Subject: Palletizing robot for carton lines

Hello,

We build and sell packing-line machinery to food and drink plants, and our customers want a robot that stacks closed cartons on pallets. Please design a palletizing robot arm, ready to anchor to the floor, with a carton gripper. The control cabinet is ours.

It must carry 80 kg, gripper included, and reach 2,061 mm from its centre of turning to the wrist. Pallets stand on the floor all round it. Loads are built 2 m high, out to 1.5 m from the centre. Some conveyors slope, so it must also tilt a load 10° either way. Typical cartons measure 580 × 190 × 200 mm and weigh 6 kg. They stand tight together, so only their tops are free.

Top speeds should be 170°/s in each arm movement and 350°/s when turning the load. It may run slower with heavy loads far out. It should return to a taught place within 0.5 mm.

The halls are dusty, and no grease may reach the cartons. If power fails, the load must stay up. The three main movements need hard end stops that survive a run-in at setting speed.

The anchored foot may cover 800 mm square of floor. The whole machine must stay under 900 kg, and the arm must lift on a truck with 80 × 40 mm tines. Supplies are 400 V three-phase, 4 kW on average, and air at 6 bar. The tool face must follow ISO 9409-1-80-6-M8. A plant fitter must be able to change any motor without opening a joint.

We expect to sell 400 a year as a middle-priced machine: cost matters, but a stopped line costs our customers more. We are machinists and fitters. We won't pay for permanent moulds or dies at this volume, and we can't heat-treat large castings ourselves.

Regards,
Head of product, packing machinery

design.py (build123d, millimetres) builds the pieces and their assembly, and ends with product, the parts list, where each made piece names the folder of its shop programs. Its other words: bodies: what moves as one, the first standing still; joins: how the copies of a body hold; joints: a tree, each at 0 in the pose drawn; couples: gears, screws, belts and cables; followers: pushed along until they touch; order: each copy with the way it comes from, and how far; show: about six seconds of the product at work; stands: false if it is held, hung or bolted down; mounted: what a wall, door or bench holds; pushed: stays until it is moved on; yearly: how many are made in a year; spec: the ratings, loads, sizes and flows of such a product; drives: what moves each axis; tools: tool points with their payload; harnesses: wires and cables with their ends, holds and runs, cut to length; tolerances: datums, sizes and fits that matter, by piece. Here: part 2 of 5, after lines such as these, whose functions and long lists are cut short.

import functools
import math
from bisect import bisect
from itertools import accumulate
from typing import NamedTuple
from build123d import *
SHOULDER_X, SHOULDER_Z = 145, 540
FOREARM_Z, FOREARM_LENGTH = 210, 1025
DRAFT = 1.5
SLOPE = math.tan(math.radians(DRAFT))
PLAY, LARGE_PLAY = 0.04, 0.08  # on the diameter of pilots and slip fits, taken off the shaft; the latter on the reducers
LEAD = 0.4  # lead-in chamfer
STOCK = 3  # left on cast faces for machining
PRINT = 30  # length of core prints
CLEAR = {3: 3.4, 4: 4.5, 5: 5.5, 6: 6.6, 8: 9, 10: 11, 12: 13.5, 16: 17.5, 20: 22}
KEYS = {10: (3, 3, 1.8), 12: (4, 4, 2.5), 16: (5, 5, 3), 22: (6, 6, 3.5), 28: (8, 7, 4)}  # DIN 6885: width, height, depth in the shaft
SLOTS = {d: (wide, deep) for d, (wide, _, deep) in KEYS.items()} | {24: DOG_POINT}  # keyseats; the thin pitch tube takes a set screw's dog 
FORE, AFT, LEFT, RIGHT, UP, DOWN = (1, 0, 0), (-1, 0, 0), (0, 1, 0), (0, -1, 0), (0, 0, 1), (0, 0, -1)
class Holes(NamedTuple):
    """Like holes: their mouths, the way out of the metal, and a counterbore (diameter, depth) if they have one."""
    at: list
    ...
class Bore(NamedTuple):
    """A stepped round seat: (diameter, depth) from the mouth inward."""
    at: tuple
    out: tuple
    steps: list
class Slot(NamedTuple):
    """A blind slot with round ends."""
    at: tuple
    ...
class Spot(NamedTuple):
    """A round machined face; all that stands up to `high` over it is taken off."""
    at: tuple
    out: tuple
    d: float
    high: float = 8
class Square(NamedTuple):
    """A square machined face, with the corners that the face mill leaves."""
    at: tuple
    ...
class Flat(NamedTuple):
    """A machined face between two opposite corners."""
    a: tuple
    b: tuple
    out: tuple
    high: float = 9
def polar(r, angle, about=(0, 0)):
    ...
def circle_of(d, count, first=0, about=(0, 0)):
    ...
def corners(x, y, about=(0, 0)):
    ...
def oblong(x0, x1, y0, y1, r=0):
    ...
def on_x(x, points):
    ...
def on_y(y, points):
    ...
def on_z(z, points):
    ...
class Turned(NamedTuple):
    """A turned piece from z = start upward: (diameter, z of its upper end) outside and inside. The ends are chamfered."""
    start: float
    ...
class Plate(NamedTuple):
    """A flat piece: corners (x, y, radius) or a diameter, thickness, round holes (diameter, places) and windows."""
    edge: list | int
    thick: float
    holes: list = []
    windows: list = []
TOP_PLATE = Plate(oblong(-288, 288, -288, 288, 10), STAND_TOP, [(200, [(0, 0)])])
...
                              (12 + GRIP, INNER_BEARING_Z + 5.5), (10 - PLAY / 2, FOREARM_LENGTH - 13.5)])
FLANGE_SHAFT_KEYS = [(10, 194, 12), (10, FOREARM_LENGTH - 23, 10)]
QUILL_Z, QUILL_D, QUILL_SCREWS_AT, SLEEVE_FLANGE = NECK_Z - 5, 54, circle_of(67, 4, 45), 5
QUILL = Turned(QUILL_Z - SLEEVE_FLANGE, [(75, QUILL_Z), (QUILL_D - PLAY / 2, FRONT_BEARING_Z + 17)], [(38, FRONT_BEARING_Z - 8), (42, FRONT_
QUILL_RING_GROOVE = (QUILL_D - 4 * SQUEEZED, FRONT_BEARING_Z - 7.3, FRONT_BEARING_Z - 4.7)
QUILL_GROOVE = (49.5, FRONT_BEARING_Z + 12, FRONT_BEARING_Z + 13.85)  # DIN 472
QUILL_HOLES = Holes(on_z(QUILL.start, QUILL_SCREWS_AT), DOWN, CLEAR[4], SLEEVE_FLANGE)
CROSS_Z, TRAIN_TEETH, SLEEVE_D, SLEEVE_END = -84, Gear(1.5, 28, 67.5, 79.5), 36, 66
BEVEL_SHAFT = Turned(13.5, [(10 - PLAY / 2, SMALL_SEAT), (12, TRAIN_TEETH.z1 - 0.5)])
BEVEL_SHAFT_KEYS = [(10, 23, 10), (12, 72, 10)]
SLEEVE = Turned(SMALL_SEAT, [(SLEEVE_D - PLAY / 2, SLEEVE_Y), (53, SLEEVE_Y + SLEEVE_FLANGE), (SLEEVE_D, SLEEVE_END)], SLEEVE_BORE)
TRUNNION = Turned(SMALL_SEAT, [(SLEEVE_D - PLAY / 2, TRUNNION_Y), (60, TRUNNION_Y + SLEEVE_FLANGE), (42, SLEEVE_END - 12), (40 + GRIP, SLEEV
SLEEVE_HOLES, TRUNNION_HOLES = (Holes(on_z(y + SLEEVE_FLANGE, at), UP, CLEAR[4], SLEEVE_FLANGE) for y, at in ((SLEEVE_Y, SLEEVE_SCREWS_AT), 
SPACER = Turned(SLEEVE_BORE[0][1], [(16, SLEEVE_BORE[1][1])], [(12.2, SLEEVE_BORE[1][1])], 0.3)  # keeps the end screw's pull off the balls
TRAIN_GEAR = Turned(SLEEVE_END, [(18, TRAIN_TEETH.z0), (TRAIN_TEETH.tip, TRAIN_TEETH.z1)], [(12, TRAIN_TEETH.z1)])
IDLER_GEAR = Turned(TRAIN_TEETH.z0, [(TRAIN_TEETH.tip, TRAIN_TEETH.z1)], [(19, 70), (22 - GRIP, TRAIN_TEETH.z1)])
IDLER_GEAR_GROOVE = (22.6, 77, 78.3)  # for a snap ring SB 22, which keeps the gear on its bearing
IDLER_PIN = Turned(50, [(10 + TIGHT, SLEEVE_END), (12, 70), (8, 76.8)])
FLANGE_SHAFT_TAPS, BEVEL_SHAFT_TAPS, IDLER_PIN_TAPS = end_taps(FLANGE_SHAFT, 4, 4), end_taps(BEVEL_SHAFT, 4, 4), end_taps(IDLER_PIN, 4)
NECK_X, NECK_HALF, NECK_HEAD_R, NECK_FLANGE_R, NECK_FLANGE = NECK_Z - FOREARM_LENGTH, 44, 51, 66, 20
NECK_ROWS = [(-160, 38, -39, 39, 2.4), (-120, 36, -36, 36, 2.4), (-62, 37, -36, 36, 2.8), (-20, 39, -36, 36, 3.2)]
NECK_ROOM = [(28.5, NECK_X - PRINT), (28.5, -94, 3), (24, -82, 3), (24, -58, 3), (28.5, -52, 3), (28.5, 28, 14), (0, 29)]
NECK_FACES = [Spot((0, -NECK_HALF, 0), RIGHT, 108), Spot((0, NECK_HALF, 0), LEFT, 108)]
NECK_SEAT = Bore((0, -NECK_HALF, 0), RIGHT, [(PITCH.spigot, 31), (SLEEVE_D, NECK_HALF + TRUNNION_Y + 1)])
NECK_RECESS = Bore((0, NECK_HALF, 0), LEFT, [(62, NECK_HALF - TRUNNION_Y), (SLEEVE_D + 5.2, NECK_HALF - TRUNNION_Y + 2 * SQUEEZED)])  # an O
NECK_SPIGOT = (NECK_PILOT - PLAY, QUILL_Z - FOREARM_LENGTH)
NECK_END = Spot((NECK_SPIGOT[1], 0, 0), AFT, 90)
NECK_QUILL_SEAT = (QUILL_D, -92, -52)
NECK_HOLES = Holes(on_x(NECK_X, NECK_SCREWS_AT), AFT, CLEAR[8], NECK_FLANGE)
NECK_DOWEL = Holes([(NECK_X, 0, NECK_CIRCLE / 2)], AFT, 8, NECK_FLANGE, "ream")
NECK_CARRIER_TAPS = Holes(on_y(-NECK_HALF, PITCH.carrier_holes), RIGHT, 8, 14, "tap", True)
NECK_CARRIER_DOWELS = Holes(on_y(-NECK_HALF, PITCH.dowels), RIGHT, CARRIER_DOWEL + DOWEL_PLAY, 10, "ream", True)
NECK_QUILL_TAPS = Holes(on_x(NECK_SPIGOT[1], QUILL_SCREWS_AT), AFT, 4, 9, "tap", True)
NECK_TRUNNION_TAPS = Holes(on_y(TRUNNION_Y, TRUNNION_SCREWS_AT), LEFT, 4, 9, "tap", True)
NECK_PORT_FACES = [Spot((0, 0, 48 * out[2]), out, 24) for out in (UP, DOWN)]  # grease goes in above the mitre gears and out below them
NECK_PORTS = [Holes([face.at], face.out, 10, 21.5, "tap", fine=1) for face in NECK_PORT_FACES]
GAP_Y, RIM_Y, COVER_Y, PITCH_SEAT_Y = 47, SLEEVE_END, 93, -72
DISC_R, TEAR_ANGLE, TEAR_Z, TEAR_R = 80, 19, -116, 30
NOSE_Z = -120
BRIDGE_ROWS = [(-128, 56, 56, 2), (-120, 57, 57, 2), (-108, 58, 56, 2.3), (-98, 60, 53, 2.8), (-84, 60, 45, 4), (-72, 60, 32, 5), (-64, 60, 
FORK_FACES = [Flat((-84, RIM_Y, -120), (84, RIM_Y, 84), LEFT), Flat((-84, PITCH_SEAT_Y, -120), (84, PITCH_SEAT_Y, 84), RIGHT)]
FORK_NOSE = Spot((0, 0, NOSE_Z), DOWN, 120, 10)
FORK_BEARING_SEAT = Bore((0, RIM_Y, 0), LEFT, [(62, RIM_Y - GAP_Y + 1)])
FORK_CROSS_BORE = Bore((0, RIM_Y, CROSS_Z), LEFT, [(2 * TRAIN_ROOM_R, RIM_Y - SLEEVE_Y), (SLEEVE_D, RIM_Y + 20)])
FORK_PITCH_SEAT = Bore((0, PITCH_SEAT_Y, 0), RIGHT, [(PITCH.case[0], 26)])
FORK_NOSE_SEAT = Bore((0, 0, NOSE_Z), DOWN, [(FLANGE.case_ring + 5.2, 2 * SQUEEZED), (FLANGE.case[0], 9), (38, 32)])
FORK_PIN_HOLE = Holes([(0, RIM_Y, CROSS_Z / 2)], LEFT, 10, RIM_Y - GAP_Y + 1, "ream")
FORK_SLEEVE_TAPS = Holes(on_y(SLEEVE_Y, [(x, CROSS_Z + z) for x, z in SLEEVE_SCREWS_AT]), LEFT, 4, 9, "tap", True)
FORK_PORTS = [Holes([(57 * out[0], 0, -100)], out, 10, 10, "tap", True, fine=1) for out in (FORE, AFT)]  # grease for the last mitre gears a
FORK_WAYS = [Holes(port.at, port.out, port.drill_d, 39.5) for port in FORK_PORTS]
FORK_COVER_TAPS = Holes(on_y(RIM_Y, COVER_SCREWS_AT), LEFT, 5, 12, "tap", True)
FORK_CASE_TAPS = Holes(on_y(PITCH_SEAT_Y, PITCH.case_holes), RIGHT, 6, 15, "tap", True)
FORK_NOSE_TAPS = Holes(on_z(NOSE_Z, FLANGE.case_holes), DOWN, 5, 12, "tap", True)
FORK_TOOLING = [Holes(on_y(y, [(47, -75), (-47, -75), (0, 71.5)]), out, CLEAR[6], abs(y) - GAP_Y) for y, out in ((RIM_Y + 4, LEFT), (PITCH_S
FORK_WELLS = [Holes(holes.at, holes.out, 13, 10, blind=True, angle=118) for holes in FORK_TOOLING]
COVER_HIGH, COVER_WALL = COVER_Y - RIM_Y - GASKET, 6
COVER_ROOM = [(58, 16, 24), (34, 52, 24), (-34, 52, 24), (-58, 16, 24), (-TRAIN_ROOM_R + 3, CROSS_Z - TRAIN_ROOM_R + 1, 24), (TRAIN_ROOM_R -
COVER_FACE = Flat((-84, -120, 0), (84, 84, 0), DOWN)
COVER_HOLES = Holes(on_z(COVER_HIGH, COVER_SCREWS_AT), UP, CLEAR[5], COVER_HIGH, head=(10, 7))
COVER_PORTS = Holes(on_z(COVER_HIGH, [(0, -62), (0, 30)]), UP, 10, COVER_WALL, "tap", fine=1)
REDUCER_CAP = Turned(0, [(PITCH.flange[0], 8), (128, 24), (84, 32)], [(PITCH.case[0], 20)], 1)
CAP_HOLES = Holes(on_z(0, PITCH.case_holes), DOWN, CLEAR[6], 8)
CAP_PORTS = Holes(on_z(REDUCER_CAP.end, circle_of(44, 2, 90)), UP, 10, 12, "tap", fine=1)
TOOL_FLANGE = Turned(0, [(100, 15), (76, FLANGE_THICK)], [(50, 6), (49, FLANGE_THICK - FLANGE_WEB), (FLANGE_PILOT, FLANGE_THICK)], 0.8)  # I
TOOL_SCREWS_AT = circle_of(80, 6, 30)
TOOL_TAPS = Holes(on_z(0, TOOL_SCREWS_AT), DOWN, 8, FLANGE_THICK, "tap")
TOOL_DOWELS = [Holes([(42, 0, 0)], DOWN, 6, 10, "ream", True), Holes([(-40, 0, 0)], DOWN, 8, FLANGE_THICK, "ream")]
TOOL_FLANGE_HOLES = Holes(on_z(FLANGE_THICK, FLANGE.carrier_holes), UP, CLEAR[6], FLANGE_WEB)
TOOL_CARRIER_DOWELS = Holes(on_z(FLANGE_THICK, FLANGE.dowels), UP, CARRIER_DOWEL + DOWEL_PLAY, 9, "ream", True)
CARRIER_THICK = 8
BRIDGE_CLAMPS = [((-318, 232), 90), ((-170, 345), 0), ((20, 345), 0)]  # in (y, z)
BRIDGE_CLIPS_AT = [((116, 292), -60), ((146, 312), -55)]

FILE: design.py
BRIDGE_TAPS = Holes(on_z(CARRIER_THICK, [p for at, heading in BRIDGE_CLAMPS for p in clamp_feet(at, heading)] + [at for at, _ in BRIDGE_CLIPS_AT]), UP, 6, CARRIER_THICK, "tap")

# ---- Transport bracket: x outward from its pad on the turret
BRACKET_ARM = [(8, -17), (78, -17, 20), (98, -34, 16), (160, -30, 24), (194, 30, 10), (194, 55), (130, 55), (118, 30, 14), (62, 30, 20), (36, 17, 20), (8, 17)]
BRACKET_FOOT = oblong(-STOCK - 1, 20, -APRON_THICK / 2, APRON_THICK / 2, 3)
POCKET, POCKET_WALL, POCKET_DEEP, BRACKET_WIDE = (109, 223, 42, 152), 12, 70, 40
EYE_Z, EYE_R, EYE_HOLE_R, EYE_THICK = 178, 27, 14, 20
BRACKET_SOLE = Flat((0, -PAD_HALF - 1, -22), (0, PAD_HALF + 1, 22), AFT)
BRACKET_HOLES = Holes(on_x(20, circle_of(BRACKET_SPAN, 2)), FORE, CLEAR[12], 20, head=(21, 3))

# ---- Gripper: origin on the tool flange, x along the beam
POST = Turned(-84, [(60, -12), (100, 0), (50 - PLAY, 5)], [(20, 5)], 0.8)
POST_SCREWS_AT, POST_DOWELS_AT = circle_of(42, 6), circle_of(48, 2, 90)
ADAPTER_SCREWS_AT, ADAPTER_DOWELS_AT = corners(66, 12), circle_of(92, 2)
POST_HOLES = Holes(on_z(0, TOOL_SCREWS_AT), UP, CLEAR[8], 12)
POST_DOWEL = Holes([(-40, 0, 0)], UP, 8, 12, "ream")
POST_TAPS = Holes(on_z(POST.start, POST_SCREWS_AT), DOWN, 8, 22, "tap", True)
POST_FOOT_DOWELS = Holes(on_z(POST.start, POST_DOWELS_AT), DOWN, 6, 10, "ream", True)
ADAPTER = Plate(oblong(-80, 80, -36, 36, 10), 20)
ADAPTER_HOLES = [Holes(on_z(0, POST_SCREWS_AT), DOWN, CLEAR[8], ADAPTER.thick, head=(17, 10)), Holes(on_z(0, ADAPTER_SCREWS_AT), DOWN, CLEAR[8], ADAPTER.thick),
                 Holes(on_z(0, ADAPTER_DOWELS_AT[:1]), DOWN, 6, ADAPTER.thick, "ream")]
ADAPTER_SLOT = Slot((*ADAPTER_DOWELS_AT[1], 0), DOWN, 6 + PLAY, 10, 9)  # the beam's first dowel locates it; the second, in this slot, only keeps it from turning
ADAPTER_DOWEL = Holes(on_z(ADAPTER.thick, POST_DOWELS_AT[:1]), UP, 6, 8.5, "ream", True)
ADAPTER_POST_SLOT = Slot((*POST_DOWELS_AT[1], ADAPTER.thick), UP, ADAPTER_SLOT.wide, 8, ADAPTER_DOWEL.depth, LEFT)  # likewise for the post's second dowel
BEAM_LONG, BEAM_WIDE, BEAM_HIGH, BEAM_WALL, BEAM_DECK = 820, 50, 80, 5, 10
BEAM_TOP = POST.start - ADAPTER.thick
CUP_PITCH, CUP_ROW, CUP_D, CUP_Z = 105, 50, 58, -246
CUP_BARS_X = [CUP_PITCH * (k - 3.5) for k in range(8)]
CUP_BAR = Plate(oblong(-16, 16, -CUP_ROW - 16, CUP_ROW + 16, 8), 6, [(14.5, [(0, -CUP_ROW), (0, CUP_ROW)]), (CLEAR[6], [(0, -12), (0, 12)])])
BAR_Z = BEAM_TOP - BEAM_HIGH - CUP_BAR.thick
BLOCKS_X = [-3 * CUP_PITCH, -122, 122, 3 * CUP_PITCH]
SHEET, BEND_R = 6, 6
STAND_X, STAND_HIGH, STAND_FOOT_LONG, STAND_DECK, STAND_WIDE = 202, 56, 40, 194, 50  # the ejectors' stand
STAND_SCREWS_AT = [(STAND_X - 27, -12), (STAND_X - 27, 12)]
STAND_FOOT_HOLES = Holes(on_z(0, STAND_SCREWS_AT), DOWN, CLEAR[6], SHEET)
MANIFOLD_X, MANIFOLD_SCREWS_AT, EJECTORS_X = STAND_X + 108, [(-84, 0), (84, 0)], [-57, -19, 19, 57]
ANGLE_X, ANGLE_HIGH, ANGLE_FOOT, ANGLE_WIDE = -BEAM_LONG / 2 + 6, 50, 52, 50  # the junction box's bracket
ANGLE_SCREWS_AT = [(ANGLE_X + 26, -15), (ANGLE_X + 26, 15)]
MAST_X, MAST_D, MAST_THREAD, MAST_KNEE, MAST_BEND_R, MAST_LEAN, MAST_REACH = ANGLE_X + 41, 10, 26, 20, 25, 22, 76  # a bent rod, screwed into the beam and locked by a nut
MAST_CLIP_TURN = 36  # sends the lead off clear of the wrist
MAST_TOP = Pos(MAST_X - MAST_BEND_R, 0, MAST_KNEE) * Rot(0, -MAST_LEAN, 0) * Pos(MAST_BEND_R, 0, MAST_REACH)
MAST_TAP = Holes([tuple(MAST_TOP.position)], tuple(MAST_TOP.z_axis.direction), 6, 9, "tap", True, angle=118)
ANGLE_FOOT_HOLES = [Holes(on_z(0, ANGLE_SCREWS_AT), DOWN, CLEAR[6], SHEET), Holes([(MAST_X, 0, 0)], DOWN, CLEAR[MAST_D], SHEET)]
JUNCTION_Z = 26
BEAM_TAPS = [Holes(on_z(0, ADAPTER_SCREWS_AT), UP, 8, BEAM_DECK, "tap"),
             Holes(on_z(0, STAND_SCREWS_AT + ANGLE_SCREWS_AT + [(x, 0) for x in BLOCKS_X]), UP, 6, BEAM_DECK, "tap"),
             Holes(on_z(-BEAM_HIGH, [(x, y) for x in CUP_BARS_X for y in (-12, 12)]), DOWN, 6, BEAM_DECK, "tap"),
             Holes([(MAST_X, 0, 0)], UP, MAST_D, BEAM_DECK, "tap")]
BEAM_DOWELS = Holes(on_z(0, ADAPTER_DOWELS_AT), UP, 6, BEAM_DECK, "ream")
STAND_TAPS = Holes(on_z(STAND_HIGH, [(MANIFOLD_X + x, y) for x, y in MANIFOLD_SCREWS_AT]), UP, 5, SHEET, "tap")
ANGLE_HOLES = Holes(on_x(ANGLE_X, [(-14, JUNCTION_Z), (14, JUNCTION_Z)]), AFT, CLEAR[5], SHEET)
CARTON, CARTON_X = (580, 190, 200), -190


# ---- Ways of building


def face_x(x, out, y=0, z=0):
    return Plane((x, y, z), x_dir=(0, 1, 0), z_dir=(out, 0, 0))


def face_y(y, out, x=0, z=0):
    return Plane((x, y, z), x_dir=(1, 0, 0), z_dir=(0, out, 0))


def face_z(z, out, x=0, y=0):
    return Plane((x, y, z), x_dir=(1, 0, 0), z_dir=(0, 0, out))


def outline(points, plane=Plane.XY):
    """A sketch through corners (x, y) or (x, y, corner radius)."""
    with BuildSketch(plane) as sketch:
        with BuildLine():
            Polyline(*[p[:2] for p in points], close=True)
        make_face()
        for x, y, r in (p for p in points if len(p) > 2 and p[2]):
            fillet(sketch.vertices().sort_by_distance((x, y, 0))[0], r)
    return sketch.sketch


def slab(points, plane, thick, taper=0, mode=Mode.ADD):
    """Extrudes an outline along the plane's normal."""
    extrude(outline(points, plane), thick, dir=plane.z_dir, taper=taper, mode=mode)


def spin(profile, plane=Plane.XY, mode=Mode.ADD):
    """Revolves a half section of corners (r, z) about the plane's normal."""
    revolve(outline(profile, Plane(plane.origin, x_dir=plane.x_dir, z_dir=-plane.y_dir)), Axis(plane.origin, plane.z_dir), mode=mode)


def ring(bore, d, z0, z1):
    return [(bore / 2, z0), (d / 2, z0), (d / 2, z1), (bore / 2, z1)]


def rod(d, z0, z1, plane=Plane.XY, mode=Mode.ADD):
    spin(ring(0, d, z0, z1), plane, mode)


def boss(at, out, d, high, taper=4):
    """A cast boss that ends at a point, drafted on its side and crowned on its face."""
    spin([(0, -high), (d / 2 + high * math.tan(math.radians(taper)), -high), (d / 2, 0, 2), (0, d / 2 * SLOPE)], Plane(at, z_dir=out))


def roof(at, out, pull, stock=5.5):
    """Trims a face that lies along the pull to its stock, with draft to both sides of the parting."""
    plane = Plane(at, x_dir=pull, z_dir=Vector(pull).cross(Vector(out)))
    fall = 400 * math.tan(math.radians(1))
    extrude(outline([(0, stock), (400, stock - fall), (400, 60), (-400, 60), (-400, stock - fall)], plane), 400, both=True, mode=Mode.SUBTRACT)


def machine(*features):
    """Cuts faces, seats and holes."""
    for f in features:
        if isinstance(f, Flat):
            far = Vector(f.b) + Vector(f.out) * f.high
            with Locations((Vector(f.a) + far) / 2):
                Box(*(abs(v) for v in far - Vector(f.a)), mode=Mode.SUBTRACT)
        elif isinstance(f, Spot):
            rod(f.d, 0, f.high, Plane(f.at, z_dir=f.out), Mode.SUBTRACT)
        elif isinstance(f, Square):
            slab([(x, y, f.corner) for x, y in corners(f.side / 2, f.side / 2)], Plane(f.at, z_dir=f.out), f.high, mode=Mode.SUBTRACT)
        elif isinstance(f, Slot):
            with BuildSketch(Plane(f.at, x_dir=f.along, z_dir=f.out)) as mouth:
                SlotOverall(f.long, f.wide)
            extrude(mouth.sketch, -f.depth, mode=Mode.SUBTRACT)
        elif isinstance(f, Bore):
            r, tops = f.steps[0][0] / 2, [LEAD, *(depth for _, depth in f.steps)]
            wall = [p for (d, depth), top in zip(f.steps, tops) for p in ((d / 2, -top), (d / 2, -depth))]
            spin([(0, 0), (r + LEAD, 0), *wall, (0, -tops[-1])], Plane(f.at, z_dir=f.out), Mode.SUBTRACT)
        else:
            cutter = hole_shape(f)
            with Locations(*[Plane(at, z_dir=f.out) for at in f.at]):
                add(cutter, mode=Mode.SUBTRACT)


def hole_shape(f):
    mouth = [(f.head[0] / 2, 0), (f.head[0] / 2, -f.head[1]), (f.d / 2, -f.head[1])] if f.head else [(f.d / 2, 0)]
    point = f.drill_d / 2 / math.tan(math.radians(f.angle / 2))
    floor = [(f.drill_d / 2, -f.depth), (f.drill_d / 2, -f.drill_depth), (0, -f.drill_depth - point)] if f.blind else [(0, -f.depth)]
    with BuildPart() as hole:
        spin(list(dict.fromkeys([(0, 0.5), (mouth[0][0], 0.5), *mouth[1:], (f.d / 2, -f.depth), *floor])))
    return hole.part


def turned_sides(t):
    """The outer and the inner line (r, z) of a turned piece, from its lower end up."""
    sides = []
    for steps, way in ((t.outside, -1), (t.inside, 1)):
        starts = [t.start, *(z for _, z in steps)]
        line = [p for (d, z), z0 in zip(steps, starts) for p in ((d / 2, z0), (d / 2, z))]
        if line:
            line[:1] = [(line[0][0] + way * t.lead, t.start), (line[0][0], t.start + t.lead)]
            if line[-1][1] == t.end:
                line[-1:] = [(line[-1][0], t.end - t.lead), (line[-1][0] + way * t.lead, t.end)]
        sides.append(line)
    return sides


def turn(t):
    outer, inner = turned_sides(t)
    if not inner or inner[-1][1] < t.end:
        inner = inner + [(0, inner[-1][1] if inner else t.start), (0, t.end)]
    spin(outer + inner[::-1])


BACKLASH = 0.1


def tooth_gap(module, teeth):
    """Points (radius, half angle in degrees) up one flank of an involute gap of 20 degrees."""
    r = module * teeth / 2
    base, root, tip = r * math.cos(math.radians(20)), r - 1.25 * module, r + 1.1 * module

    def involute(radius):
        angle = math.acos(min(base / radius, 1))
        return math.tan(angle) - angle
    low = max(base, root + 0.1)
    radii = [root, *(low + (tip - low) * f for f in (0, 0.12, 0.4, 0.7, 1))]
    return [(q, math.degrees((math.pi * module / 2 + BACKLASH) / 2 / r - involute(r) + involute(q))) for q in radii]


def gap_sketch(module, teeth):
    left, right = ([polar(r, side * a) for r, a in tooth_gap(module, teeth)] for side in (1, -1))
    with BuildSketch() as gap:
        with BuildLine():
            Polyline(left[1], left[0], right[0], right[1])
            Spline(*left[1:])
            Spline(*right[1:])
            Line(left[-1], right[-1])
        make_face()
    return gap.sketch


def cut_teeth(gear):
    """Spur teeth, one of them on +x."""
    gap = gap_sketch(gear.module, gear.teeth)
    with BuildSketch(Plane.XY.offset(gear.z0)) as gaps:
        with PolarLocations(0, gear.teeth, 180 / gear.teeth):
            add(gap)
    extrude(gaps.sketch, gear.z1 - gear.z0, dir=UP, mode=Mode.SUBTRACT)


def keyway_top(d):
    _, high, deep = KEYS[d]
    return d / 2 - deep + high + 0.2


def cut_keyway(d, z0, z1):
    slab(oblong(0, keyway_top(d), -KEYS[d][0] / 2, KEYS[d][0] / 2), Plane.XY.offset(z0), z1 - z0, mode=Mode.SUBTRACT)


def cut_keyseats(*seats):
    for d, middle, long in seats:
        wide, deep = SLOTS[d]
        with BuildSketch(face_x(d / 2 - deep, 1, 0, middle)) as seat:
            SlotOverall(long, wide, rotation=90)
        extrude(seat.sketch, deep + 1, mode=Mode.SUBTRACT)


def cut_plate(plate):
    edge, windows = outline(plate.edge) if isinstance(plate.edge, list) else None, [outline(w) for w in plate.windows]
    with BuildSketch() as flat:
        if edge:
            add(edge)
        else:
            Circle(plate.edge / 2)
        for d, places in plate.holes:
            with Locations(*places):
                Circle(d / 2, mode=Mode.SUBTRACT)
        for window in windows:
            add(window, mode=Mode.SUBTRACT)
    extrude(flat.sketch, plate.thick, dir=UP)


def section(x, y0, y1, z0, z1, above, below, mid, slope):
    """A casting's outline across X: y0 to y1 wide at the parting (mid), z0 to z1 high; 2 is an ellipse and 6 nearly square."""
    y, half, edges = (y0 + y1) / 2, (y1 - y0) / 2, []
    for high, power in ((z1 - mid, above), (z0 - mid, below)):
        lean = min(slope * abs(high), 0.6 * half)
        turns = [k * math.pi / 400 for k in range(401)]
        rise = [abs(math.sin(t)) ** (2 / power) if 0 < k < 400 else 0 for k, t in enumerate(turns)]
        fine = [Vector(x, y + (half - lean * r) * math.copysign(abs(math.cos(t)) ** (2 / power), math.cos(t)), mid + high * r) for t, r in zip(turns, rise)]
        run = [0, *accumulate((b - a).length for a, b in zip(fine, fine[1:]))]
        spots = [(bisect(run, s := run[-1] * k / 12) - 1, s) for k in range(1, 12)]
        points = [fine[0], *(fine[i] + (fine[i + 1] - fine[i]) * ((s - run[i]) / (run[i + 1] - run[i])) for i, s in spots), fine[-1]]
        ways = [Vector(0, -lean, way * high).normalized() * (run[-1] / 12) for way in (1, -1)]
        edges.append(Edge.make_spline(points, ways, parameters=list(range(13)), scale=False))
    return Wire(edges)


def even(rows, count=22):
    """Rows at even steps, on curves that pass through the given ones without overshoot."""
    steps = [math.hypot(b[0] - a[0], max(abs(v - u) for u, v in zip(a[1:5], b[1:5]))) for a, b in zip(rows, rows[1:])]
    rates = [[(v - u) / h for u, v in zip(a, b)] for a, b, h in zip(rows, rows[1:], steps)]
    slopes = [rates[0], *([2 * p * q / (p + q) if p * q > 0 else 0 for p, q in zip(a, b)] for a, b in zip(rates, rates[1:])), rates[-1]]
    out = []
    for i in range(count):
        s, k = i * sum(steps) / (count - 1), 0
        while k < len(steps) - 1 and s > steps[k]:
            s, k = s - steps[k], k + 1
        t, h = s / steps[k], steps[k]
        out.append([(1 + 2 * t) * (1 - t) ** 2 * a + t * (1 - t) ** 2 * h * p + t * t * (3 - 2 * t) * b + t * t * (t - 1) * h * q
                    for a, b, p, q in zip(rows[k], rows[k + 1], slopes[k], slopes[k + 1])])
    return out


def sculpted(rows, plane, count=22):
    """A smooth solid along the plane's x through rows (x, y0, y1, z0, z1, fullness above, fullness below, parting), drafted along its z."""
    rows = even(rows, count)
    near = [(rows[max(k - 1, 0)], rows[min(k + 1, len(rows) - 1)]) for k in range(len(rows))]
    steep = [min(math.hypot(1, max(abs(b[1] - a[1]), abs(b[2] - a[2])) / (b[0] - a[0])), 4) for a, b in near]
    return Solid.make_loft([plane * section(*r, SLOPE * s) for r, s in zip(rows, steep)])


def inset(rows, wall, x0, x1):
    """The rows of the room inside a wall, from x0 to x1."""
    rows, out = even(rows, 200), []
    for k in range(12):
        x = x0 + (x1 - x0) * k / 11
        i = min(range(1, len(rows) - 1), key=lambda j: abs(rows[j][0] - x))
        a, r, b = rows[i - 1:i + 2]
        out.append((x, *(r[j] + wall * math.hypot(1, (b[j] - a[j]) / (b[0] - a[0])) * (1 if j % 2 else -1) for j in range(1, 5)), *r[5:]))
    return out


def level(rows):
    """Full rows for a body that is alike on its left and right, from (x, half width, bottom, top, fullness)."""
    return [(x, z0, z1, -half, half, n, n, 0) for x, half, z0, z1, n in rows]


def barrel_end(row, depth):
    """Rows that close an end as a barrel about y."""
    x, y0, y1, z0, z1, *rest = row
    return [(x + depth * (1 - math.sqrt(1 - f * f)), y0, y1, z0 * f, z1 * f, *rest) for f in (0.12, 0.25, 0.4, 0.55, 0.7, 0.82, 0.92, 0.98, 1)]


UPRIGHT_X = Plane((0, 0, 0), x_dir=(0, 0, 1), z_dir=(-1, 0, 0))  # rows rise, the mould opens fore and aft
LEVEL_Y = Plane((0, 0, 0), x_dir=(1, 0, 0), z_dir=(0, -1, 0))  # rows run forward, the mould opens sideways


# ---- Castings: each has its body as poured, its cores with their prints, and the piece as machined


@functools.cache
def base_casting():
    quarter = [(FOOT_WAIST, 70, 30), (FOOT_HALF, 118, 30), (FOOT_HALF, FOOT_HALF, 40), (88, FOOT_HALF, 25), (62, FOOT_WAIST, 25)]
    half = quarter + [(-x, y, r) for x, y, r in quarter[::-1]]
    pad = [(FOOT_HALF - 2, 126, 10), (FOOT_HALF - 2, FOOT_HALF - 2, 38), (90, FOOT_HALF - 2, 10), (90, 150, 10), (130, 126, 10)]
    with BuildPart() as casting:
        slab(half + [(-x, -y, r) for x, y, r in half], Plane.XY.offset(PAD), FOOT_THICK + 2 - PAD, 2)
        for sx, sy in corners(1, 1):
            slab([(sx * x, sy * y, r) for x, y, r in pad][::sx * sy], face_z(PAD, -1), PAD + STOCK, 3)
        spin([(0, PAD), (BASE_FOOT_R + 8, PAD), (BASE_FOOT_R + 8, FOOT_THICK + 1), (BASE_FOOT_R, FOOT_THICK + 3, 5), (BASE_RIM_R + 3, 160, 6), (BASE_RIM_R - 2, 166, 4), (BASE_RIM_R - 3, BASE_RIM_Z + 1, 5),
              (BASE_WELL_R + 2, BASE_RIM_Z + 1, 4), (BASE_WELL_R, DECK_Z + STOCK, 8), (0, DECK_Z + STOCK)])
        add(connector_box())
        slab(LID_SEAT, Plane.XY.offset(BASE_RIM_Z - 2), LID_Z + STOCK - BASE_RIM_Z + 2, 3)
        slab(oblong(-16, 16, BASE_DRAIN.at[0][1] - 1.5, -BASE_RIM_R + 4, 7), Plane.XY.offset(PAD), DECK_Z, 1)
        cheek = [(FOOT_WAIST - 2, LEVER_BOSS, 9), (114, LEVER_BOSS, 3), (BASE_WELL_R + 4, 50, 9)]
        slab(cheek + [(x, -y, r) for x, y, r in cheek[::-1]], Plane.XY.offset(PAD), BASE_RIM_Z - PAD, 1)
        cut_lever_pocket()
    return casting.part


def cut_lever_pocket():
    lean = math.radians(LEVER_LEAN)
    side = [(LEVER_WIDE / 2 + 4, -26, 8), *((z * math.tan(lean) + (LEVER_WIDE / 2 + 0.1) / math.cos(lean), z, 0) for z in (11, BASE_RIM_Z + 4 - LEVER_AT[2]))]
    back = Plane(LEVER_AT, x_dir=LEFT, z_dir=(1, 0, SLOPE))
    extrude(outline(side + [(-y, z, r) for y, z, r in side[::-1]], back), 40, dir=FORE, mode=Mode.SUBTRACT)


def connector_box():
    with BuildPart() as box:
        slab(oblong(BOX_X - 5.5, -60, -BOX_HALF - 1, BOX_HALF + 1), Plane.XY.offset(PAD), BASE_RIM_Z - PAD, 1)
        fillet(box.edges().group_by(Axis.Z)[-1].filter_by(Axis.X), 7)
        rod(2 * BASE_WELL_R + 30, DECK_Z - 10, LID_Z, mode=Mode.SUBTRACT)
    return box.part


def base_prints(into=2):
    inner = BOX_HALF - BOX_WALL - 3
    with BuildPart() as prints:
        spin([(0, -PRINT), (SOLE_OPENING_R - 1, -PRINT), (SOLE_OPENING_R, PAD), (0, PAD)])
        slab(LID_OPENING, Plane.XY.offset(BASE_RIM_Z - BOX_WALL - 6), BOX_WALL + 12 + PRINT, 2)
        slab(oblong(BOX_X - PRINT, BOX_X + into, -inner - 4, inner + 4), Plane.XY.offset(PAD), BASE_RIM_Z - BOX_WALL - PAD, 1)
    return prints.solids()


def base_cores():
    inner, under = BOX_HALF - BOX_WALL - 3, DECK_Z - DECK_THICK
    with BuildPart() as core:
        slab(oblong(-inner, inner, BOX_FLOOR, BASE_RIM_Z - BOX_WALL, 12), face_x(BOX_X - 12, 1), -BOX_X - 60)
        spin([(0, under), (BASE_WELL_R + 20, under, 14), (BASE_WELL_R + 22, LID_Z), (0, LID_Z)], mode=Mode.SUBTRACT)
        spin([(0, PAD), (SOLE_OPENING_R, PAD), (SOLE_OPENING_R, BOX_FLOOR, 4), (BASE_FOOT_R - BASE_WALL, BOX_FLOOR), (BASE_FOOT_R - BASE_WALL - 6, under, 12), (0, under)])
        slab(oblong(BASE_WELL_R, BASE_FOOT_R, -22, 22, 6), Plane.XY, DECK_Z, mode=Mode.SUBTRACT)  # leaves a rib for the thread of the lever's pivot
        add(base_prints(-2))
    return core.solids()


def make_base():
    with BuildPart() as base:
        add(base_casting())
        add(base_cores(), mode=Mode.SUBTRACT)
        machine(BASE_SOLE, BASE_BACK, BASE_LID_SEAT, BASE_DECK, BASE_SEAT, BASE_COVER_SEAT)
        machine(BASE_BOLTS, BASE_DOWELS, BASE_TOOLING, BASE_CARRIER_HOLES, BASE_TUBE_TAPS, BASE_LID_TAPS, BASE_PLATE_TAPS, BASE_CLAMP_TAPS)
        machine(BASE_COVER_TAPS, BASE_EARTH_TAPS, BASE_LEAD_TAP, *BASE_PIVOT, *BASE_DRAIN_WAYS, BASE_DRAIN)
    return base.part


SHOULDER_AXIS = face_y(0, 1, *SHOULDER_AT)


def stop_lugs(stop, about, y0, y1, sides=(-1, 1)):
    """The lugs that the buffers meet, just past the ends of the range."""
    for side in sides:
        angle = sorted(stop.swing)[side > 0] + side * OVERRUN
        face = DOG / 2 + BUFFER_HIGH - side * stop.at[0]
        plane = Plane(*on_y(y0, [about]), x_dir=on_y(0, [polar(1, angle)])[0], z_dir=RIGHT if y1 < y0 else LEFT)
        way = side if y1 < y0 else -side
        slab([(u, way * (face + v), r) for u, v, r in stop.lug][::way], plane, abs(y1 - y0), 1)

def hood_rib(k, wall):
    """Points along one rib of the hood, or of the room inside its wall: from the flat right side over the parting to the lip."""
    (_, *before, _, _), (angle, x, z, swell, full), (_, *after, _, _) = (HOOD_RIBS[(k + step) % len(HOOD_RIBS)] for step in (-1, 0, 1))
    inward = Vector(before[1] - after[1], 0, after[0] - before[0]).normalized()
    crest, lip = Vector(x, 0, z) + inward * wall, Vector(*on_y(0, [polar(LIP_R - wall, angle, SHOULDER_AT)]))
    high, deep = LIP_Y + LIP_RISE * math.cos(math.radians(angle - LIP_ANGLE)) - wall, -HOOD_RIGHT_Y - wall

    def quadrant(power, count):
        ways = [polar(1, 90 * step / count) for step in range(count + 1)]
        return [(u / size, v / size) for u, v in ways for size in [(u ** power + v ** power) ** (1 / power)]]
    lean = 1.5 * SLOPE * high / (crest - lip).length
    right = [crest + inward * (SLOPE * deep * v + HOOD_EDGE * v ** 6) - Vector(LEFT) * deep * v for v in (1, 0.8, 0.55, 0.28)]
    left = [lip + (crest - lip) * u * (1 - lean * v) + Vector(LEFT) * v * (high + swell * u * u * (3 - 2 * u)) for u, v in quadrant(full, 14)]
    return right + left


def hood(wall=0):
    ribs, angles = [hood_rib(k, wall) for k in range(len(HOOD_RIBS))], [rib[0] for rib in HOOD_RIBS] + [360]
    return Solid.make_loft([Wire(Edge.make_spline(list(points), periodic=True, parameters=angles)) for points in zip(*ribs)])


def turret_apron():
    """The floor's right side and the pads of the transport brackets."""
    under = Plane.XY.offset(APRON_Z - APRON_THICK)
    with BuildPart() as apron:
        slab(APRON[::-1], under, 2 * APRON_THICK)
        for pad, root in zip(BRACKET_PADS, PAD_ROOTS):
            slab([(*tuple(pad.from_local_coords((STOCK, side * PAD_HALF)))[:2], 5) for side in (-1, 1)] + root, under, 2 * APRON_THICK)
        for foot in REST_FEET:
            slab(foot, under, 2 * APRON_THICK)
        for out in (UP, DOWN):
            roof((0, 0, APRON_Z), out, LEFT, APRON_THICK / 2)
    return apron.part


def waist_dog():
    tip, high = FLOOR_Z0 - STOCK, 62
    root = WAIST_DOG_TIP / 2 + high * math.tan(math.radians(LEVER_LEAN))
    with BuildPart() as dog:
        slab([(0, tip - 0.3), (WAIST_DOG_TIP / 2, tip), (root, tip + high), (-root, tip + high), (-WAIST_DOG_TIP / 2, tip)], face_x(-WAIST_DOG_R - 1, 1), WAIST_DOG_R - DRUM_R + 12)
        roof((-WAIST_DOG_R, 0, tip), AFT, LEFT, 0)
    return dog.part


def shoulder_buttress():
    with BuildPart() as buttress:
        stop_lugs(SHOULDER_STOP._replace(lug=SHOULDER_BUTTRESS), SHOULDER_AT, HOOD_RIGHT_Y + 6, SHOULDER_STOP.lug_y, [1])
        slab(oblong(WELL_X[0], WELL_X[1] - 3, -WELL_Y + 2, 0, 20), Plane.XY, WELL_TOP, mode=Mode.SUBTRACT)
    return buttress.part


@functools.cache
def turret_casting():
    seat, wall = SHOULDER_SEAT_Y - STOCK, SHOULDER_MOTOR_Y + STOCK
    with BuildPart() as casting:
        rod(2 * DRUM_R, FLOOR_Z0 - 10, APRON_Z + 4)
        roof((0, 0, FLOOR_Z0), DOWN, LEFT)
        add([hood(), turret_apron(), waist_dog(), shoulder_buttress()])
        spin([(0, seat), (RING_R - 1, seat), (RING_R, -30), (0, -30)], SHOULDER_AXIS)
        stop_lugs(SHOULDER_STOP, SHOULDER_AT, -20, SHOULDER_STOP.lug_y, [-1])
        boss(Vector(TURRET_GLAND_FACE.at) + Vector(LEFT) * (STOCK - 0.5), LEFT, TURRET_GLAND_FACE.d - 12, 22, 12)
        spin([(0, seat), (RING_R + 5, seat), (RING_R + 6, seat - 45), (0, seat - 45)], SHOULDER_AXIS, Mode.SUBTRACT)
        spin([(0, wall), (MOUTH_BORE_R, wall, 2), (MOUTH_BORE_R + 4, 230), (0, 230)], SHOULDER_AXIS, Mode.SUBTRACT)
        fillet(casting.faces(Select.LAST).filter_by(GeomType.CONE).sort_by(SortBy.AREA)[-1].edges().filter_by(lambda edge: edge.bounding_box().min.Y > LIP_Y / 2), LIP_ROUND)
        spin([(0, seat), (117, seat), (115.5, -20, 3), (84, -20, 4), (78, -8, 6), (0, -8)], SHOULDER_AXIS, Mode.SUBTRACT)
    return casting.part


def turret_prints():
    """The well with the open right side, then the gear room."""
    floor, (rear, front) = FLOOR_Z1 + STOCK, WELL_X
    with BuildPart() as well:
        slab([(-300, floor), (front, floor), (front, WELL_TOP), (-300, WELL_TOP)], face_y(0, -1), 230, 1)
        slab(oblong(rear, front, -WELL_TOP, -floor), face_y(0, 1), WELL_Y, 1)
        slab(oblong(-300, front, -WELL_TOP, -PLUG_GAP_Z), face_y(0, 1), PLUG_GAP_Y, 1)
    with BuildPart() as room:
        spin([(0, FLOOR_Z0 - PRINT - 10), (100, FLOOR_Z0 - PRINT - 5), (100, FLOOR_Z0 + 40, 5), (33, FLOOR_Z0 + 40), (33, floor + 10), (0, floor + 10)])
    return [well.solid(), room.solid()]


def turret_cores():
    with BuildPart() as core:
        add(hood(HOOD_WALL))
        spin([(0, -100), (RING_R + 5, -100), (MOUTH_BORE_R + HOOD_WALL + 2, 230), (0, 230)], SHOULDER_AXIS, Mode.SUBTRACT)
        slab(oblong(SHOULDER_X - MOUTH_BORE_R - 10, 400, SHOULDER_Z, WELL_TOP), face_y(230, -1), 330, mode=Mode.SUBTRACT)  # no feather edges on the core
        slab(oblong(SHOULDER_X, 400, SHOULDER_Z - MOUTH_BORE_R, WELL_TOP), face_y(230, -1), 330, mode=Mode.SUBTRACT)
        rod(900, FLOOR_Z0, FLOOR_Z1 + STOCK + 2, mode=Mode.SUBTRACT)
        slab(oblong(-35, 35, -15, 15, 4), Plane(HOOD_PAD.origin, x_dir=LEFT, z_dir=-HOOD_PAD.z_dir), 60, mode=Mode.SUBTRACT)
        add(turret_prints())
        rod(PINION_ROOM_D, PINION_ROOM_Z, FLOOR_Z1 + 10, face_z(0, 1, *WAIST_MOTOR_AT))
        add(shoulder_buttress(), mode=Mode.SUBTRACT)
    return [core.solids().sort_by(SortBy.VOLUME)[-1]]


def make_turret():
    with BuildPart() as turret:
        add(turret_casting())
        add(turret_cores(), mode=Mode.SUBTRACT)
        machine(FLOOR_SOLE, FLOOR_SEAT, FLOOR_MOTOR_FACE, FLOOR_MOTOR_PILOT, FLOOR_SHELF_FACE)
        machine(TURRET_FACE, TURRET_SEAT, TURRET_MOTOR_FACE, TURRET_MOTOR_SEAT, TURRET_GLAND_FACE, TURRET_GLAND_SEAT)
        for pad in BRACKET_PADS:
            slab(oblong(0, 20.3, -PAD_HALF - 12, PAD_HALF + 12, 10), pad.offset(APRON_THICK / 2 + 1), -2 * APRON_THICK, mode=Mode.SUBTRACT)
        machine(FLOOR_TOOLING, FLOOR_CASE_TAPS, FLOOR_MOTOR_TAPS, FLOOR_SHELF_TAPS, FLOOR_PORTS, *FLOOR_BUFFER_TAPS, *BRACKET_TAPS)
        machine(TURRET_CASE_TAPS, TURRET_MOTOR_TAPS, TURRET_PORTS, *HOOD_TAPS, HOOD_CLAMP_TAPS)
    return turret.part


ARM = [(s, y0, y1, -half, half, n, n, 0) for s, y0, y1, half, n in ARM_ROWS]


@functools.cache
def lower_arm_casting():
    with BuildPart() as casting:
        add(sculpted(barrel_end(ARM[0], LOW_HUB_R) + ARM[1:-1] + barrel_end(ARM[-1], -TOP_HUB_R)[::-1], UPRIGHT_X, 44))
        cut_scoop(0)
        for spot in ARM_SPOTS:
            boss(Vector(spot.at) + Vector(spot.out) * (STOCK - 0.5), spot.out, spot.d - 10, 40)
        for x, y, z, long, wide in ARM_LUGS:
            slab(oblong(-wide / 2 - 4, wide / 2 + 4, -long / 2 - 4, long / 2 + 4, 9), face_x(x - math.copysign(40, x), math.copysign(1, x), y, z), 40, 6)
        stop_dogs(1, Mode.ADD)
    return casting.part


def stop_dogs(margin, mode):
    """Each dog goes on into the arm, where the core leaves it a thick root."""
    for (x, y, z), long, *_ in (SHOULDER_STOP, ELBOW_STOP):
        flank = outline(oblong(-55, BUFFER_WIDE / 2 + margin, -long / 2 - margin, long / 2 + margin, 5), face_x(0, 1, y, z))
        for side in (1, -1):
            extrude(flank, side * (DOG / 2 + margin - 1) + x, taper=DRAFT, mode=mode)


def cut_scoop(deeper):
    r = SCOOP_R + deeper
    spin([(0, -130), (r + 4, -130), (r, 0), (r + 4, 130), (0, 130)], face_x(0, 1, SCOOP_Y + SCOOP_R, SCOOP_Z), Mode.SUBTRACT)


def lower_arm_prints():
    """The recesses in both sides of the hubs, then the two holes that carry the long core."""
    with BuildPart() as recesses:
        for h in ARM_HUBS:
            axis, r, web = face_y(0, 1, 0, h.z), h.unit.case[0] / 2 + 3, h.y - HUB_WEB - 2
            spin([(0, h.y - 6), (h.relief_r - 2, h.y - 6, 3), (h.relief_r, h.y + 5), (r, h.y + 5, 3), (r + 1, -90), (0, -86)], axis)
            spin([(0, web), (h.recess_r, web, 6), (h.recess_r + 4, -262), (0, -266)], axis)
    with BuildPart() as holes:
        for seat in ARM_CAP_SEATS:
            spin([(0, -45), (CORE_HOLE_D / 2, -45), (CORE_HOLE_D / 2, 2 * PRINT), (0, 2 * PRINT + 2)], Plane(seat.at, z_dir=seat.out))
    return [*recesses.solids(), *holes.solids()]


def lower_arm_cores():
    prints = lower_arm_prints()
    with BuildPart() as core:
        add(sculpted(inset(ARM, ARM_WALL, *ARM_ROOM), UPRIGHT_X, 16))
        cut_scoop(ARM_WALL)
        stop_dogs(15, Mode.SUBTRACT)
        add(prints[4:])
    return [core.solid(), *prints[:4]]


def make_lower_arm():
    with BuildPart() as arm:
        add(lower_arm_casting())
        add(lower_arm_cores(), mode=Mode.SUBTRACT)
        machine(*ARM_SPOTS, *ARM_SEATS, *ARM_CAP_SEATS)
        machine(*ARM_HOLES, ARM_PORTS, ARM_CLAMP_TAPS, *ARM_BUFFER_TAPS)
    return arm.part


def gear_head():
    with BuildPart() as head:
        add(sculpted(level(HEAD_ROWS), LEVEL_Y, 10))
        roof((HEAD_X0, 0, FOREARM_Z), AFT, LEFT, 4.5)
        roof((HEAD_X1, 0, FOREARM_Z), FORE, LEFT, 4.5)
    return head.part


@functools.cache
def elbow_housing_casting():
    axis, seat, wall = face_y(0, 1), ELBOW_SEAT_Y - STOCK, ELBOW_MOTOR_Y + STOCK
    with BuildPart() as casting:
        add(gear_head())
        add(sculpted(level(THROAT_ROWS), LEVEL_Y, 12))
        fillet(casting.edges(Select.NEW), THROAT_BLEND)
        spin([(0, seat), (HUB_R - 2, seat), (HUB_R, 0), (HUB_R - 5, HUB_Y, 14), (0, HUB_Y)], axis)
        for y in (ELBOW_STOP.lug_y, 10):
            stop_lugs(ELBOW_STOP, (0, 0), 0, y)
        spin([(0, seat), (HUB_R + 3, seat), (HUB_R + 4, seat - 45), (0, seat - 45)], axis, Mode.SUBTRACT)
        extrude(outline(oblong(HEAD_X1 - 21, HEAD_X1 - 1, 280, 337, 5), face_y(0, -1)), 42, both=True, taper=DRAFT)
        for x, y in HEAD_RIBS:
            slab(oblong(-8, 8, -42, 42, 7), face_y(y - 18, 1, x, FOREARM_Z), 18, 8)
        for spot in HOUSING_SPOTS:
            boss(Vector(spot.at) + Vector(LEFT) * (STOCK - 0.5), LEFT, spot.d - 8, 78 if spot.at == USER_BOX_AT else 24, 2)
        spin([(0, wall), (HUB_RECESS_R, wall, 3), (HUB_RECESS_R + 2, HUB_Y - 4, 6), (HUB_RECESS_R + 8, HUB_Y + 2), (0, HUB_Y + 2)], axis, Mode.SUBTRACT)
        spin([(0, seat), (92.5, seat), (91, -43, 3), (62, -43, 4), (56, -18, 6), (0, -18)], axis, Mode.SUBTRACT)
    return casting.part


def elbow_housing_prints():
    with BuildPart() as front:
        spin([(0, -40), (46, -40), (46, 2 * PRINT), (0, 2 * PRINT + 2)], Plane(HOUSING_FRONT.at, z_dir=FORE))
    with BuildPart() as side:
        spin([(0, -60), (28, -60), (26, PRINT), (0, PRINT)], Plane(USER_BOX_AT, z_dir=LEFT))
    return [front.solid(), side.solid()]


def elbow_housing_cores():
    front, side = elbow_housing_prints()
    with BuildPart() as chamber:
        add(sculpted(inset(level(HEAD_ROWS), HOUSING_WALL, *CHAMBER_X), LEVEL_Y, 8))
        add(front)
    with BuildPart() as throat:
        add(sculpted(inset(level(THROAT_ROWS), THROAT_WALL, *THROAT_ROOM_X), LEVEL_Y, 10))
        rod(2 * HUB_R - 4, -100, 100, face_y(0, 1), Mode.SUBTRACT)
        slab(oblong(HEAD_X0 - 8, 300, 110, 300, 10), face_y(100, -1), 200, mode=Mode.SUBTRACT)
        add(side)
    return [chamber.solid(), throat.solids().sort_by(SortBy.VOLUME)[-1]]


def make_elbow_housing():
    with BuildPart() as housing:
        add(elbow_housing_casting())
        add(elbow_housing_cores(), mode=Mode.SUBTRACT)
        machine(HOUSING_FACE, HOUSING_SEAT, HOUSING_MOTOR_FACE, HOUSING_MOTOR_SEAT, HOUSING_FRONT, HOUSING_PILOT, HOUSING_BACK, *HOUSING_WRIST_SEATS, *HOUSING_SPOTS)
        machine(HOUSING_CASE_TAPS, HOUSING_MOTOR_TAPS, HOUSING_WRIST_TAPS, HOUSING_BRIDGE_TAPS, HOUSING_ROOT_TAPS, HOUSING_DOWEL, HOUSING_USER_TAPS, HOUSING_AIR_TAP, HOUSING_PORTS, HOUSING_HUB_PORTS, HOUSING_EAR_HOLES)
    return housing.part


def forearm_casting():
    with BuildPart() as casting:
        spin([(0, FOREARM_SKIN[0][1] - 1), *FOREARM_SKIN, (0, FOREARM_SKIN[-1][1] + 6)])
        spin([(0, -6), (11, -6), (10, 0, 1), (0, 0)], Plane(FOREARM_DRAIN.at[0], z_dir=FOREARM_DRAIN.out))
        boss(Vector(FOREARM_CLIP_TAP.at[0]) - Vector(FORE) * 0.2, FORE, 19, 10)
    return casting.part


def forearm_cores():
    with BuildPart() as core:
        spin([(0, FOREARM_ROOM[0][1] - 1), *FOREARM_ROOM, (0, FOREARM_ROOM[-1][1] + 1)])
    return core.solids()


def make_forearm():
    with BuildPart() as forearm:
        add(forearm_casting())
        add(forearm_cores(), mode=Mode.SUBTRACT)
        d, z = ROOT_SPIGOT
        spin([(d / 2 - 1, z), (d / 2, z + 1), (d / 2, HEAD_X1), (95, HEAD_X1), (95, z)], mode=Mode.SUBTRACT)
        spin(ring(ROOT_BACK_D, 190, ROOT_Z, ROOT_Z + BACK_FACE), mode=Mode.SUBTRACT)
        machine(*FOREARM_ENDS, FOREARM_SEAT, FOREARM_PILOT, FOREARM_HOLES, FOREARM_NECK_TAPS, *FOREARM_DOWELS, FOREARM_CLIP_TAP, FOREARM_DRAIN)
    return forearm.part


@functools.cache
def wrist_neck_casting():
    face, end = NECK_HALF + STOCK, NECK_SPIGOT[1] - STOCK
    with BuildPart() as casting:
        add(sculpted(level(NECK_ROWS), LEVEL_Y, 8))
        spin([(0, -face), (NECK_HEAD_R - 1, -face), (NECK_HEAD_R, 0), (NECK_HEAD_R - 1, face), (0, face)], face_y(0, 1))
        spin([(0, end - 3.5), (41, end + 1), (41, NECK_X - 5, 2), (NECK_FLANGE_R, NECK_X - 2), (NECK_FLANGE_R, NECK_X + NECK_FLANGE + 2, 2),
              (44, NECK_X + NECK_FLANGE + 4.5, 5), (30, NECK_X + NECK_FLANGE + 20), (0, NECK_X + NECK_FLANGE + 20)], Plane((0, 0, 0), x_dir=(0, 1, 0), z_dir=FORE))
    return casting.part


def wrist_neck_cores():
    with BuildPart() as core:
        spin([(0, NECK_ROOM[0][1] - 1), *NECK_ROOM], face_x(0, 1))
        spin([(0, -NECK_HALF - PRINT), (13.5, -NECK_HALF - PRINT), (15.5, 0), (13.5, NECK_HALF + PRINT), (0, NECK_HALF + PRINT)], face_y(0, 1))
    return core.solids()


def make_wrist_neck():
    with BuildPart() as neck:
        add(wrist_neck_casting())
        add(wrist_neck_cores(), mode=Mode.SUBTRACT)
        d, x = NECK_SPIGOT
        spin([(d / 2 - 1, x), (d / 2, x + 1), (d / 2, NECK_X), (75, NECK_X), (75, x)], face_x(0, 1), Mode.SUBTRACT)
        spin(ring(NECK_BACK_D, 150, NECK_X + NECK_FLANGE, NECK_X + NECK_FLANGE + BACK_FACE), face_x(0, 1), Mode.SUBTRACT)
        rod(*NECK_QUILL_SEAT, face_x(0, 1), Mode.SUBTRACT)
        machine(NECK_END, *NECK_FACES, NECK_SEAT, NECK_RECESS, *NECK_PORT_FACES)
        machine(NECK_HOLES, NECK_DOWEL, NECK_CARRIER_TAPS, NECK_CARRIER_DOWELS, NECK_QUILL_TAPS, NECK_TRUNNION_TAPS, *NECK_PORTS)
    return neck.part


def teardrop(plane, smaller=0):
    """The outline of the wrist's cheeks."""
    r, low = DISC_R - smaller, TEAR_Z + smaller
    x, y = polar(r, -TEAR_ANGLE)
    foot = x - (y - low) * math.tan(math.radians(TEAR_ANGLE))
    with BuildSketch(plane) as sketch:
        with BuildLine():
            ThreePointArc((x, y), (0, r), (-x, y))
            Polyline((-x, y), (-foot, low), (0, low - 1), (foot, low), (x, y))
        make_face()
        fillet(sketch.vertices().group_by(Axis.Y)[1], TEAR_R - smaller)
    return sketch.sketch


def fork_cheeks():
    lean = 100 * math.tan(math.radians(1))
    with BuildPart() as cheeks:
        extrude(teardrop(face_y(RIM_Y + 8, -1)), RIM_Y - PITCH_SEAT_Y + 16)
        roof((0, RIM_Y, 0), LEFT, FORE, 4)
        roof((0, PITCH_SEAT_Y, 0), RIGHT, FORE, 4)
        gap = [(100, GAP_Y + lean), (0, GAP_Y), (-100, GAP_Y + lean)]
        slab(gap + [(-x, -y) for x, y in gap], Plane.XY.offset(-150), 300, mode=Mode.SUBTRACT)
    return cheeks.part


@functools.cache
def wrist_fork_casting():
    with BuildPart() as casting:
        add(sculpted([(z, -across, across, -along, along, n, n, 0) for z, across, along, n in BRIDGE_ROWS], UPRIGHT_X, 12))
        roof((0, 0, NOSE_Z), DOWN, FORE, 4)
        add(fork_cheeks())
        for port in FORK_PORTS:
            spin([(0, -14), (11, -14), (10, 0, 2), (0, 0)], Plane(port.at[0], z_dir=port.out))
    return casting.part


def wrist_fork_cores():
    with BuildPart() as core:
        spin([(0, NOSE_Z - PRINT - 1), (14, NOSE_Z - PRINT), (14, CROSS_Z), (0, CROSS_Z)])
        spin([(0, -17), (15, -17, 3), (15, RIM_Y + PRINT), (0, RIM_Y + PRINT + 1)], face_y(0, 1, 0, CROSS_Z))
    return core.solids()

def make_wrist_fork():
    with BuildPart() as fork:
        add(wrist_fork_casting())
        add(wrist_fork_cores(), mode=Mode.SUBTRACT)
        machine(*FORK_FACES, FORK_NOSE, FORK_BEARING_SEAT, FORK_CROSS_BORE, FORK_PITCH_SEAT, FORK_NOSE_SEAT)
        machine(FORK_PIN_HOLE, FORK_SLEEVE_TAPS, FORK_COVER_TAPS, FORK_CASE_TAPS, FORK_NOSE_TAPS, *FORK_WAYS, *FORK_PORTS, *FORK_TOOLING, *FORK_WELLS)
    return fork.part


def gear_cover_casting():
    with BuildPart() as casting:
        loft([teardrop(Plane.XY.offset(-2)), teardrop(Plane.XY.offset(COVER_HIGH), 1.5)], ruled=True)
        fillet(casting.edges().group_by(Axis.Z)[-1], 9)
    return casting.part


def gear_cover_cores():
    with BuildPart() as core:
        slab(COVER_ROOM, Plane.XY.offset(-2), COVER_HIGH - COVER_WALL + 2, 2)
        fillet(core.edges().group_by(Axis.Z)[-1], 2)
        slab([(x, -y, r) for x, y, r in COVER_ROOM[::-1]], face_z(-2, -1), PRINT / 2, 3)
    return core.solids()


def make_gear_cover():
    with BuildPart() as cover:
        add(gear_cover_casting())
        add(gear_cover_cores(), mode=Mode.SUBTRACT)
        machine(COVER_FACE, COVER_HOLES, COVER_PORTS)
    return cover.part


def transport_bracket_casting():
    x0, x1, z0, z1 = POCKET
    side = face_y(0, -1)
    with BuildPart() as casting:
        extrude(outline(BRACKET_FOOT, side), PAD_HALF, both=True, taper=1)
        extrude(outline(BRACKET_ARM, side), BRACKET_WIDE / 2, both=True, taper=2)
        extrude(outline(oblong(*POCKET, 14), side), POCKET_DEEP / 2, both=True, taper=2)
        mid = (x0 + x1) / 2
        extrude(outline([(mid + EYE_R + 6, z1 - 6), (mid + EYE_R - 2, EYE_Z + EYE_R, EYE_R - 1), (mid - EYE_R + 2, EYE_Z + EYE_R, EYE_R - 1), (mid - EYE_R - 6, z1 - 6)], side), EYE_THICK / 2, both=True, taper=4)
        extrude(outline(oblong(x0 + POCKET_WALL, x1 - POCKET_WALL, z0 + POCKET_WALL, z1 - POCKET_WALL, 6), side), POCKET_DEEP / 2, both=True, taper=-2, mode=Mode.SUBTRACT)
        spin([(0, -EYE_THICK), (EYE_HOLE_R + 3, -EYE_THICK), (EYE_HOLE_R, 0), (EYE_HOLE_R + 3, EYE_THICK), (0, EYE_THICK)], face_y(0, 1, mid, EYE_Z), Mode.SUBTRACT)
    return casting.part


def make_transport_bracket():
    with BuildPart() as bracket:
        add(transport_bracket_casting())
        machine(BRACKET_SOLE, BRACKET_HOLES)
    return bracket.part


# ---- Turned pieces and gears


def make_cable_tube():
    with BuildPart() as tube:
        turn(CABLE_TUBE)
        machine(TUBE_HOLES)
    return tube.part


def make_tube_liner():
    with BuildPart() as liner:
        turn(TUBE_LINER)
    return liner.part


def make_centre_gear():
    with BuildPart() as gear:
        turn(CENTRE_GEAR)
        machine(CENTRE_GEAR_HOLES)
        cut_teeth(CENTRE_TEETH)
    return gear.part


def make_waist_pinion():
    with BuildPart() as gear:
        turn(WAIST_PINION)
        cut_keyway(WAIST_PINION.inside[0][0], WAIST_PINION.start, WAIST_PINION.end)
        cut_teeth(WAIST_PINION_TEETH)
    return gear.part


def make_pitch_pinion():
    with BuildPart() as gear:
        turn(PITCH_PINION)
        cut_keyway(PITCH_PINION.inside[0][0], PITCH_PINION.start, PITCH_PINION.end)
        cut_teeth(PITCH_PINION_TEETH)
    return gear.part


def make_flange_pinion():
    with BuildPart() as gear:
        turn(FLANGE_PINION)
        cut_keyway(FLANGE_PINION.inside[0][0], FLANGE_PINION.start, FLANGE_PINION.end)
        cut_teeth(FLANGE_PINION_TEETH)
    return gear.part


def make_pitch_gear():
    with BuildPart() as gear:
        turn(PITCH_GEAR)
        rod(*PITCH_GEAR_GROOVE, mode=Mode.SUBTRACT)
        machine(PITCH_GEAR_TAP)
        cut_teeth(PITCH_GEAR_TEETH)
    return gear.part


def make_flange_gear():
    with BuildPart() as gear:
        turn(FLANGE_GEAR)
        cut_keyway(FLANGE_GEAR.inside[0][0], FLANGE_GEAR.start, FLANGE_GEAR.end)
        cut_teeth(FLANGE_GEAR_TEETH)
    return gear.part


def make_train_gear():
    with BuildPart() as gear:
        turn(TRAIN_GEAR)
        cut_keyway(TRAIN_GEAR.inside[0][0], TRAIN_GEAR.start, TRAIN_GEAR.end)
        cut_teeth(TRAIN_TEETH)
    return gear.part


def make_idler_gear():
    with BuildPart() as gear:
        turn(IDLER_GEAR)
        rod(*IDLER_GEAR_GROOVE, mode=Mode.SUBTRACT)
        cut_teeth(TRAIN_TEETH)
    return gear.part


def make_idler_pin():
    with BuildPart() as pin:
        turn(IDLER_PIN)
        machine(*IDLER_PIN_TAPS)
    return pin.part


def make_pitch_tube():
    with BuildPart() as tube:
        turn(PITCH_TUBE)
        cut_keyseats(*PITCH_TUBE_SLOTS)
    return tube.part


def make_flange_shaft():
    with BuildPart() as shaft:
        turn(FLANGE_SHAFT)
        machine(*FLANGE_SHAFT_TAPS)
        cut_keyseats(*FLANGE_SHAFT_KEYS)
    return shaft.part


def make_bevel_shaft():
    with BuildPart() as shaft:
        turn(BEVEL_SHAFT)
        machine(*BEVEL_SHAFT_TAPS)
        cut_keyseats(*BEVEL_SHAFT_KEYS)
    return shaft.part


def make_bearing_sleeve():
    with BuildPart() as sleeve:
        turn(SLEEVE)
        machine(SLEEVE_HOLES)
    return sleeve.part


def make_trunnion():
    with BuildPart() as trunnion:
        turn(TRUNNION)
        machine(TRUNNION_HOLES)
    return trunnion.part


def make_bearing_quill():
    with BuildPart() as quill:
        turn(QUILL)
        rod(*QUILL_GROOVE, mode=Mode.SUBTRACT)
        spin(ring(QUILL_RING_GROOVE[0], QUILL_D, *QUILL_RING_GROOVE[1:]), mode=Mode.SUBTRACT)
        machine(QUILL_HOLES)
    return quill.part


def make_bearing_spacer():
    with BuildPart() as spacer:
        turn(SPACER)
    return spacer.part


def make_core_cap():
    with BuildPart() as cap:
        turn(CORE_CAP)
    return cap.part


def make_reducer_cap():
    with BuildPart() as cap:
        turn(REDUCER_CAP)
        machine(CAP_HOLES, CAP_PORTS)
    return cap.part


def make_tool_flange():
    with BuildPart() as flange:
        turn(TOOL_FLANGE)
        machine(TOOL_TAPS, *TOOL_DOWELS, TOOL_FLANGE_HOLES, TOOL_CARRIER_DOWELS)
    return flange.part


def make_gripper_post():
    with BuildPart() as post:
        turn(POST)
        machine(POST_HOLES, POST_DOWEL, POST_TAPS, POST_FOOT_DOWELS)
    return post.part


# ---- Plates and bent sheet


def make_pedestal_top():
    with BuildPart() as plate:
        cut_plate(TOP_PLATE)
        machine(TOP_TAPS, TOP_DOWELS)
    return plate.part


def make_pedestal_foot():
    with BuildPart() as plate:
        cut_plate(FOOT_PLATE)
    return plate.part


def make_regulator_tab():
    with BuildPart() as plate:
        cut_plate(REGULATOR_TAB)
        machine(TAB_TAPS)
    return plate.part


def make_box_lid():
    with BuildPart() as plate:
        cut_plate(LID)
    return plate.part


def make_sole_cover():
    with BuildPart() as plate:
        cut_plate(SOLE_COVER)
    return plate.part


def make_sole_gasket():
    with BuildPart() as plate:
        cut_plate(SOLE_GASKET)
    return plate.part


def make_stop_lever():
    with BuildPart() as lever:
        cut_plate(STOP_LEVER)
        machine(LEVER_EYE)
    return lever.part


def make_connector_plate():
    with BuildPart() as plate:
        cut_plate(CONNECTOR_PLATE)
        machine(CONNECTOR_TAPS, STANDOFF_HOLES)
    return plate.part


def make_type_plate():
    with BuildPart() as plate:
        cut_plate(TYPE_PLATE)
    return plate.part


def make_plate_gasket():
    with BuildPart() as plate:
        cut_plate(PLATE_GASKET)
    return plate.part


def make_lid_gasket():
    with BuildPart() as plate:
        cut_plate(LID_GASKET)
    return plate.part
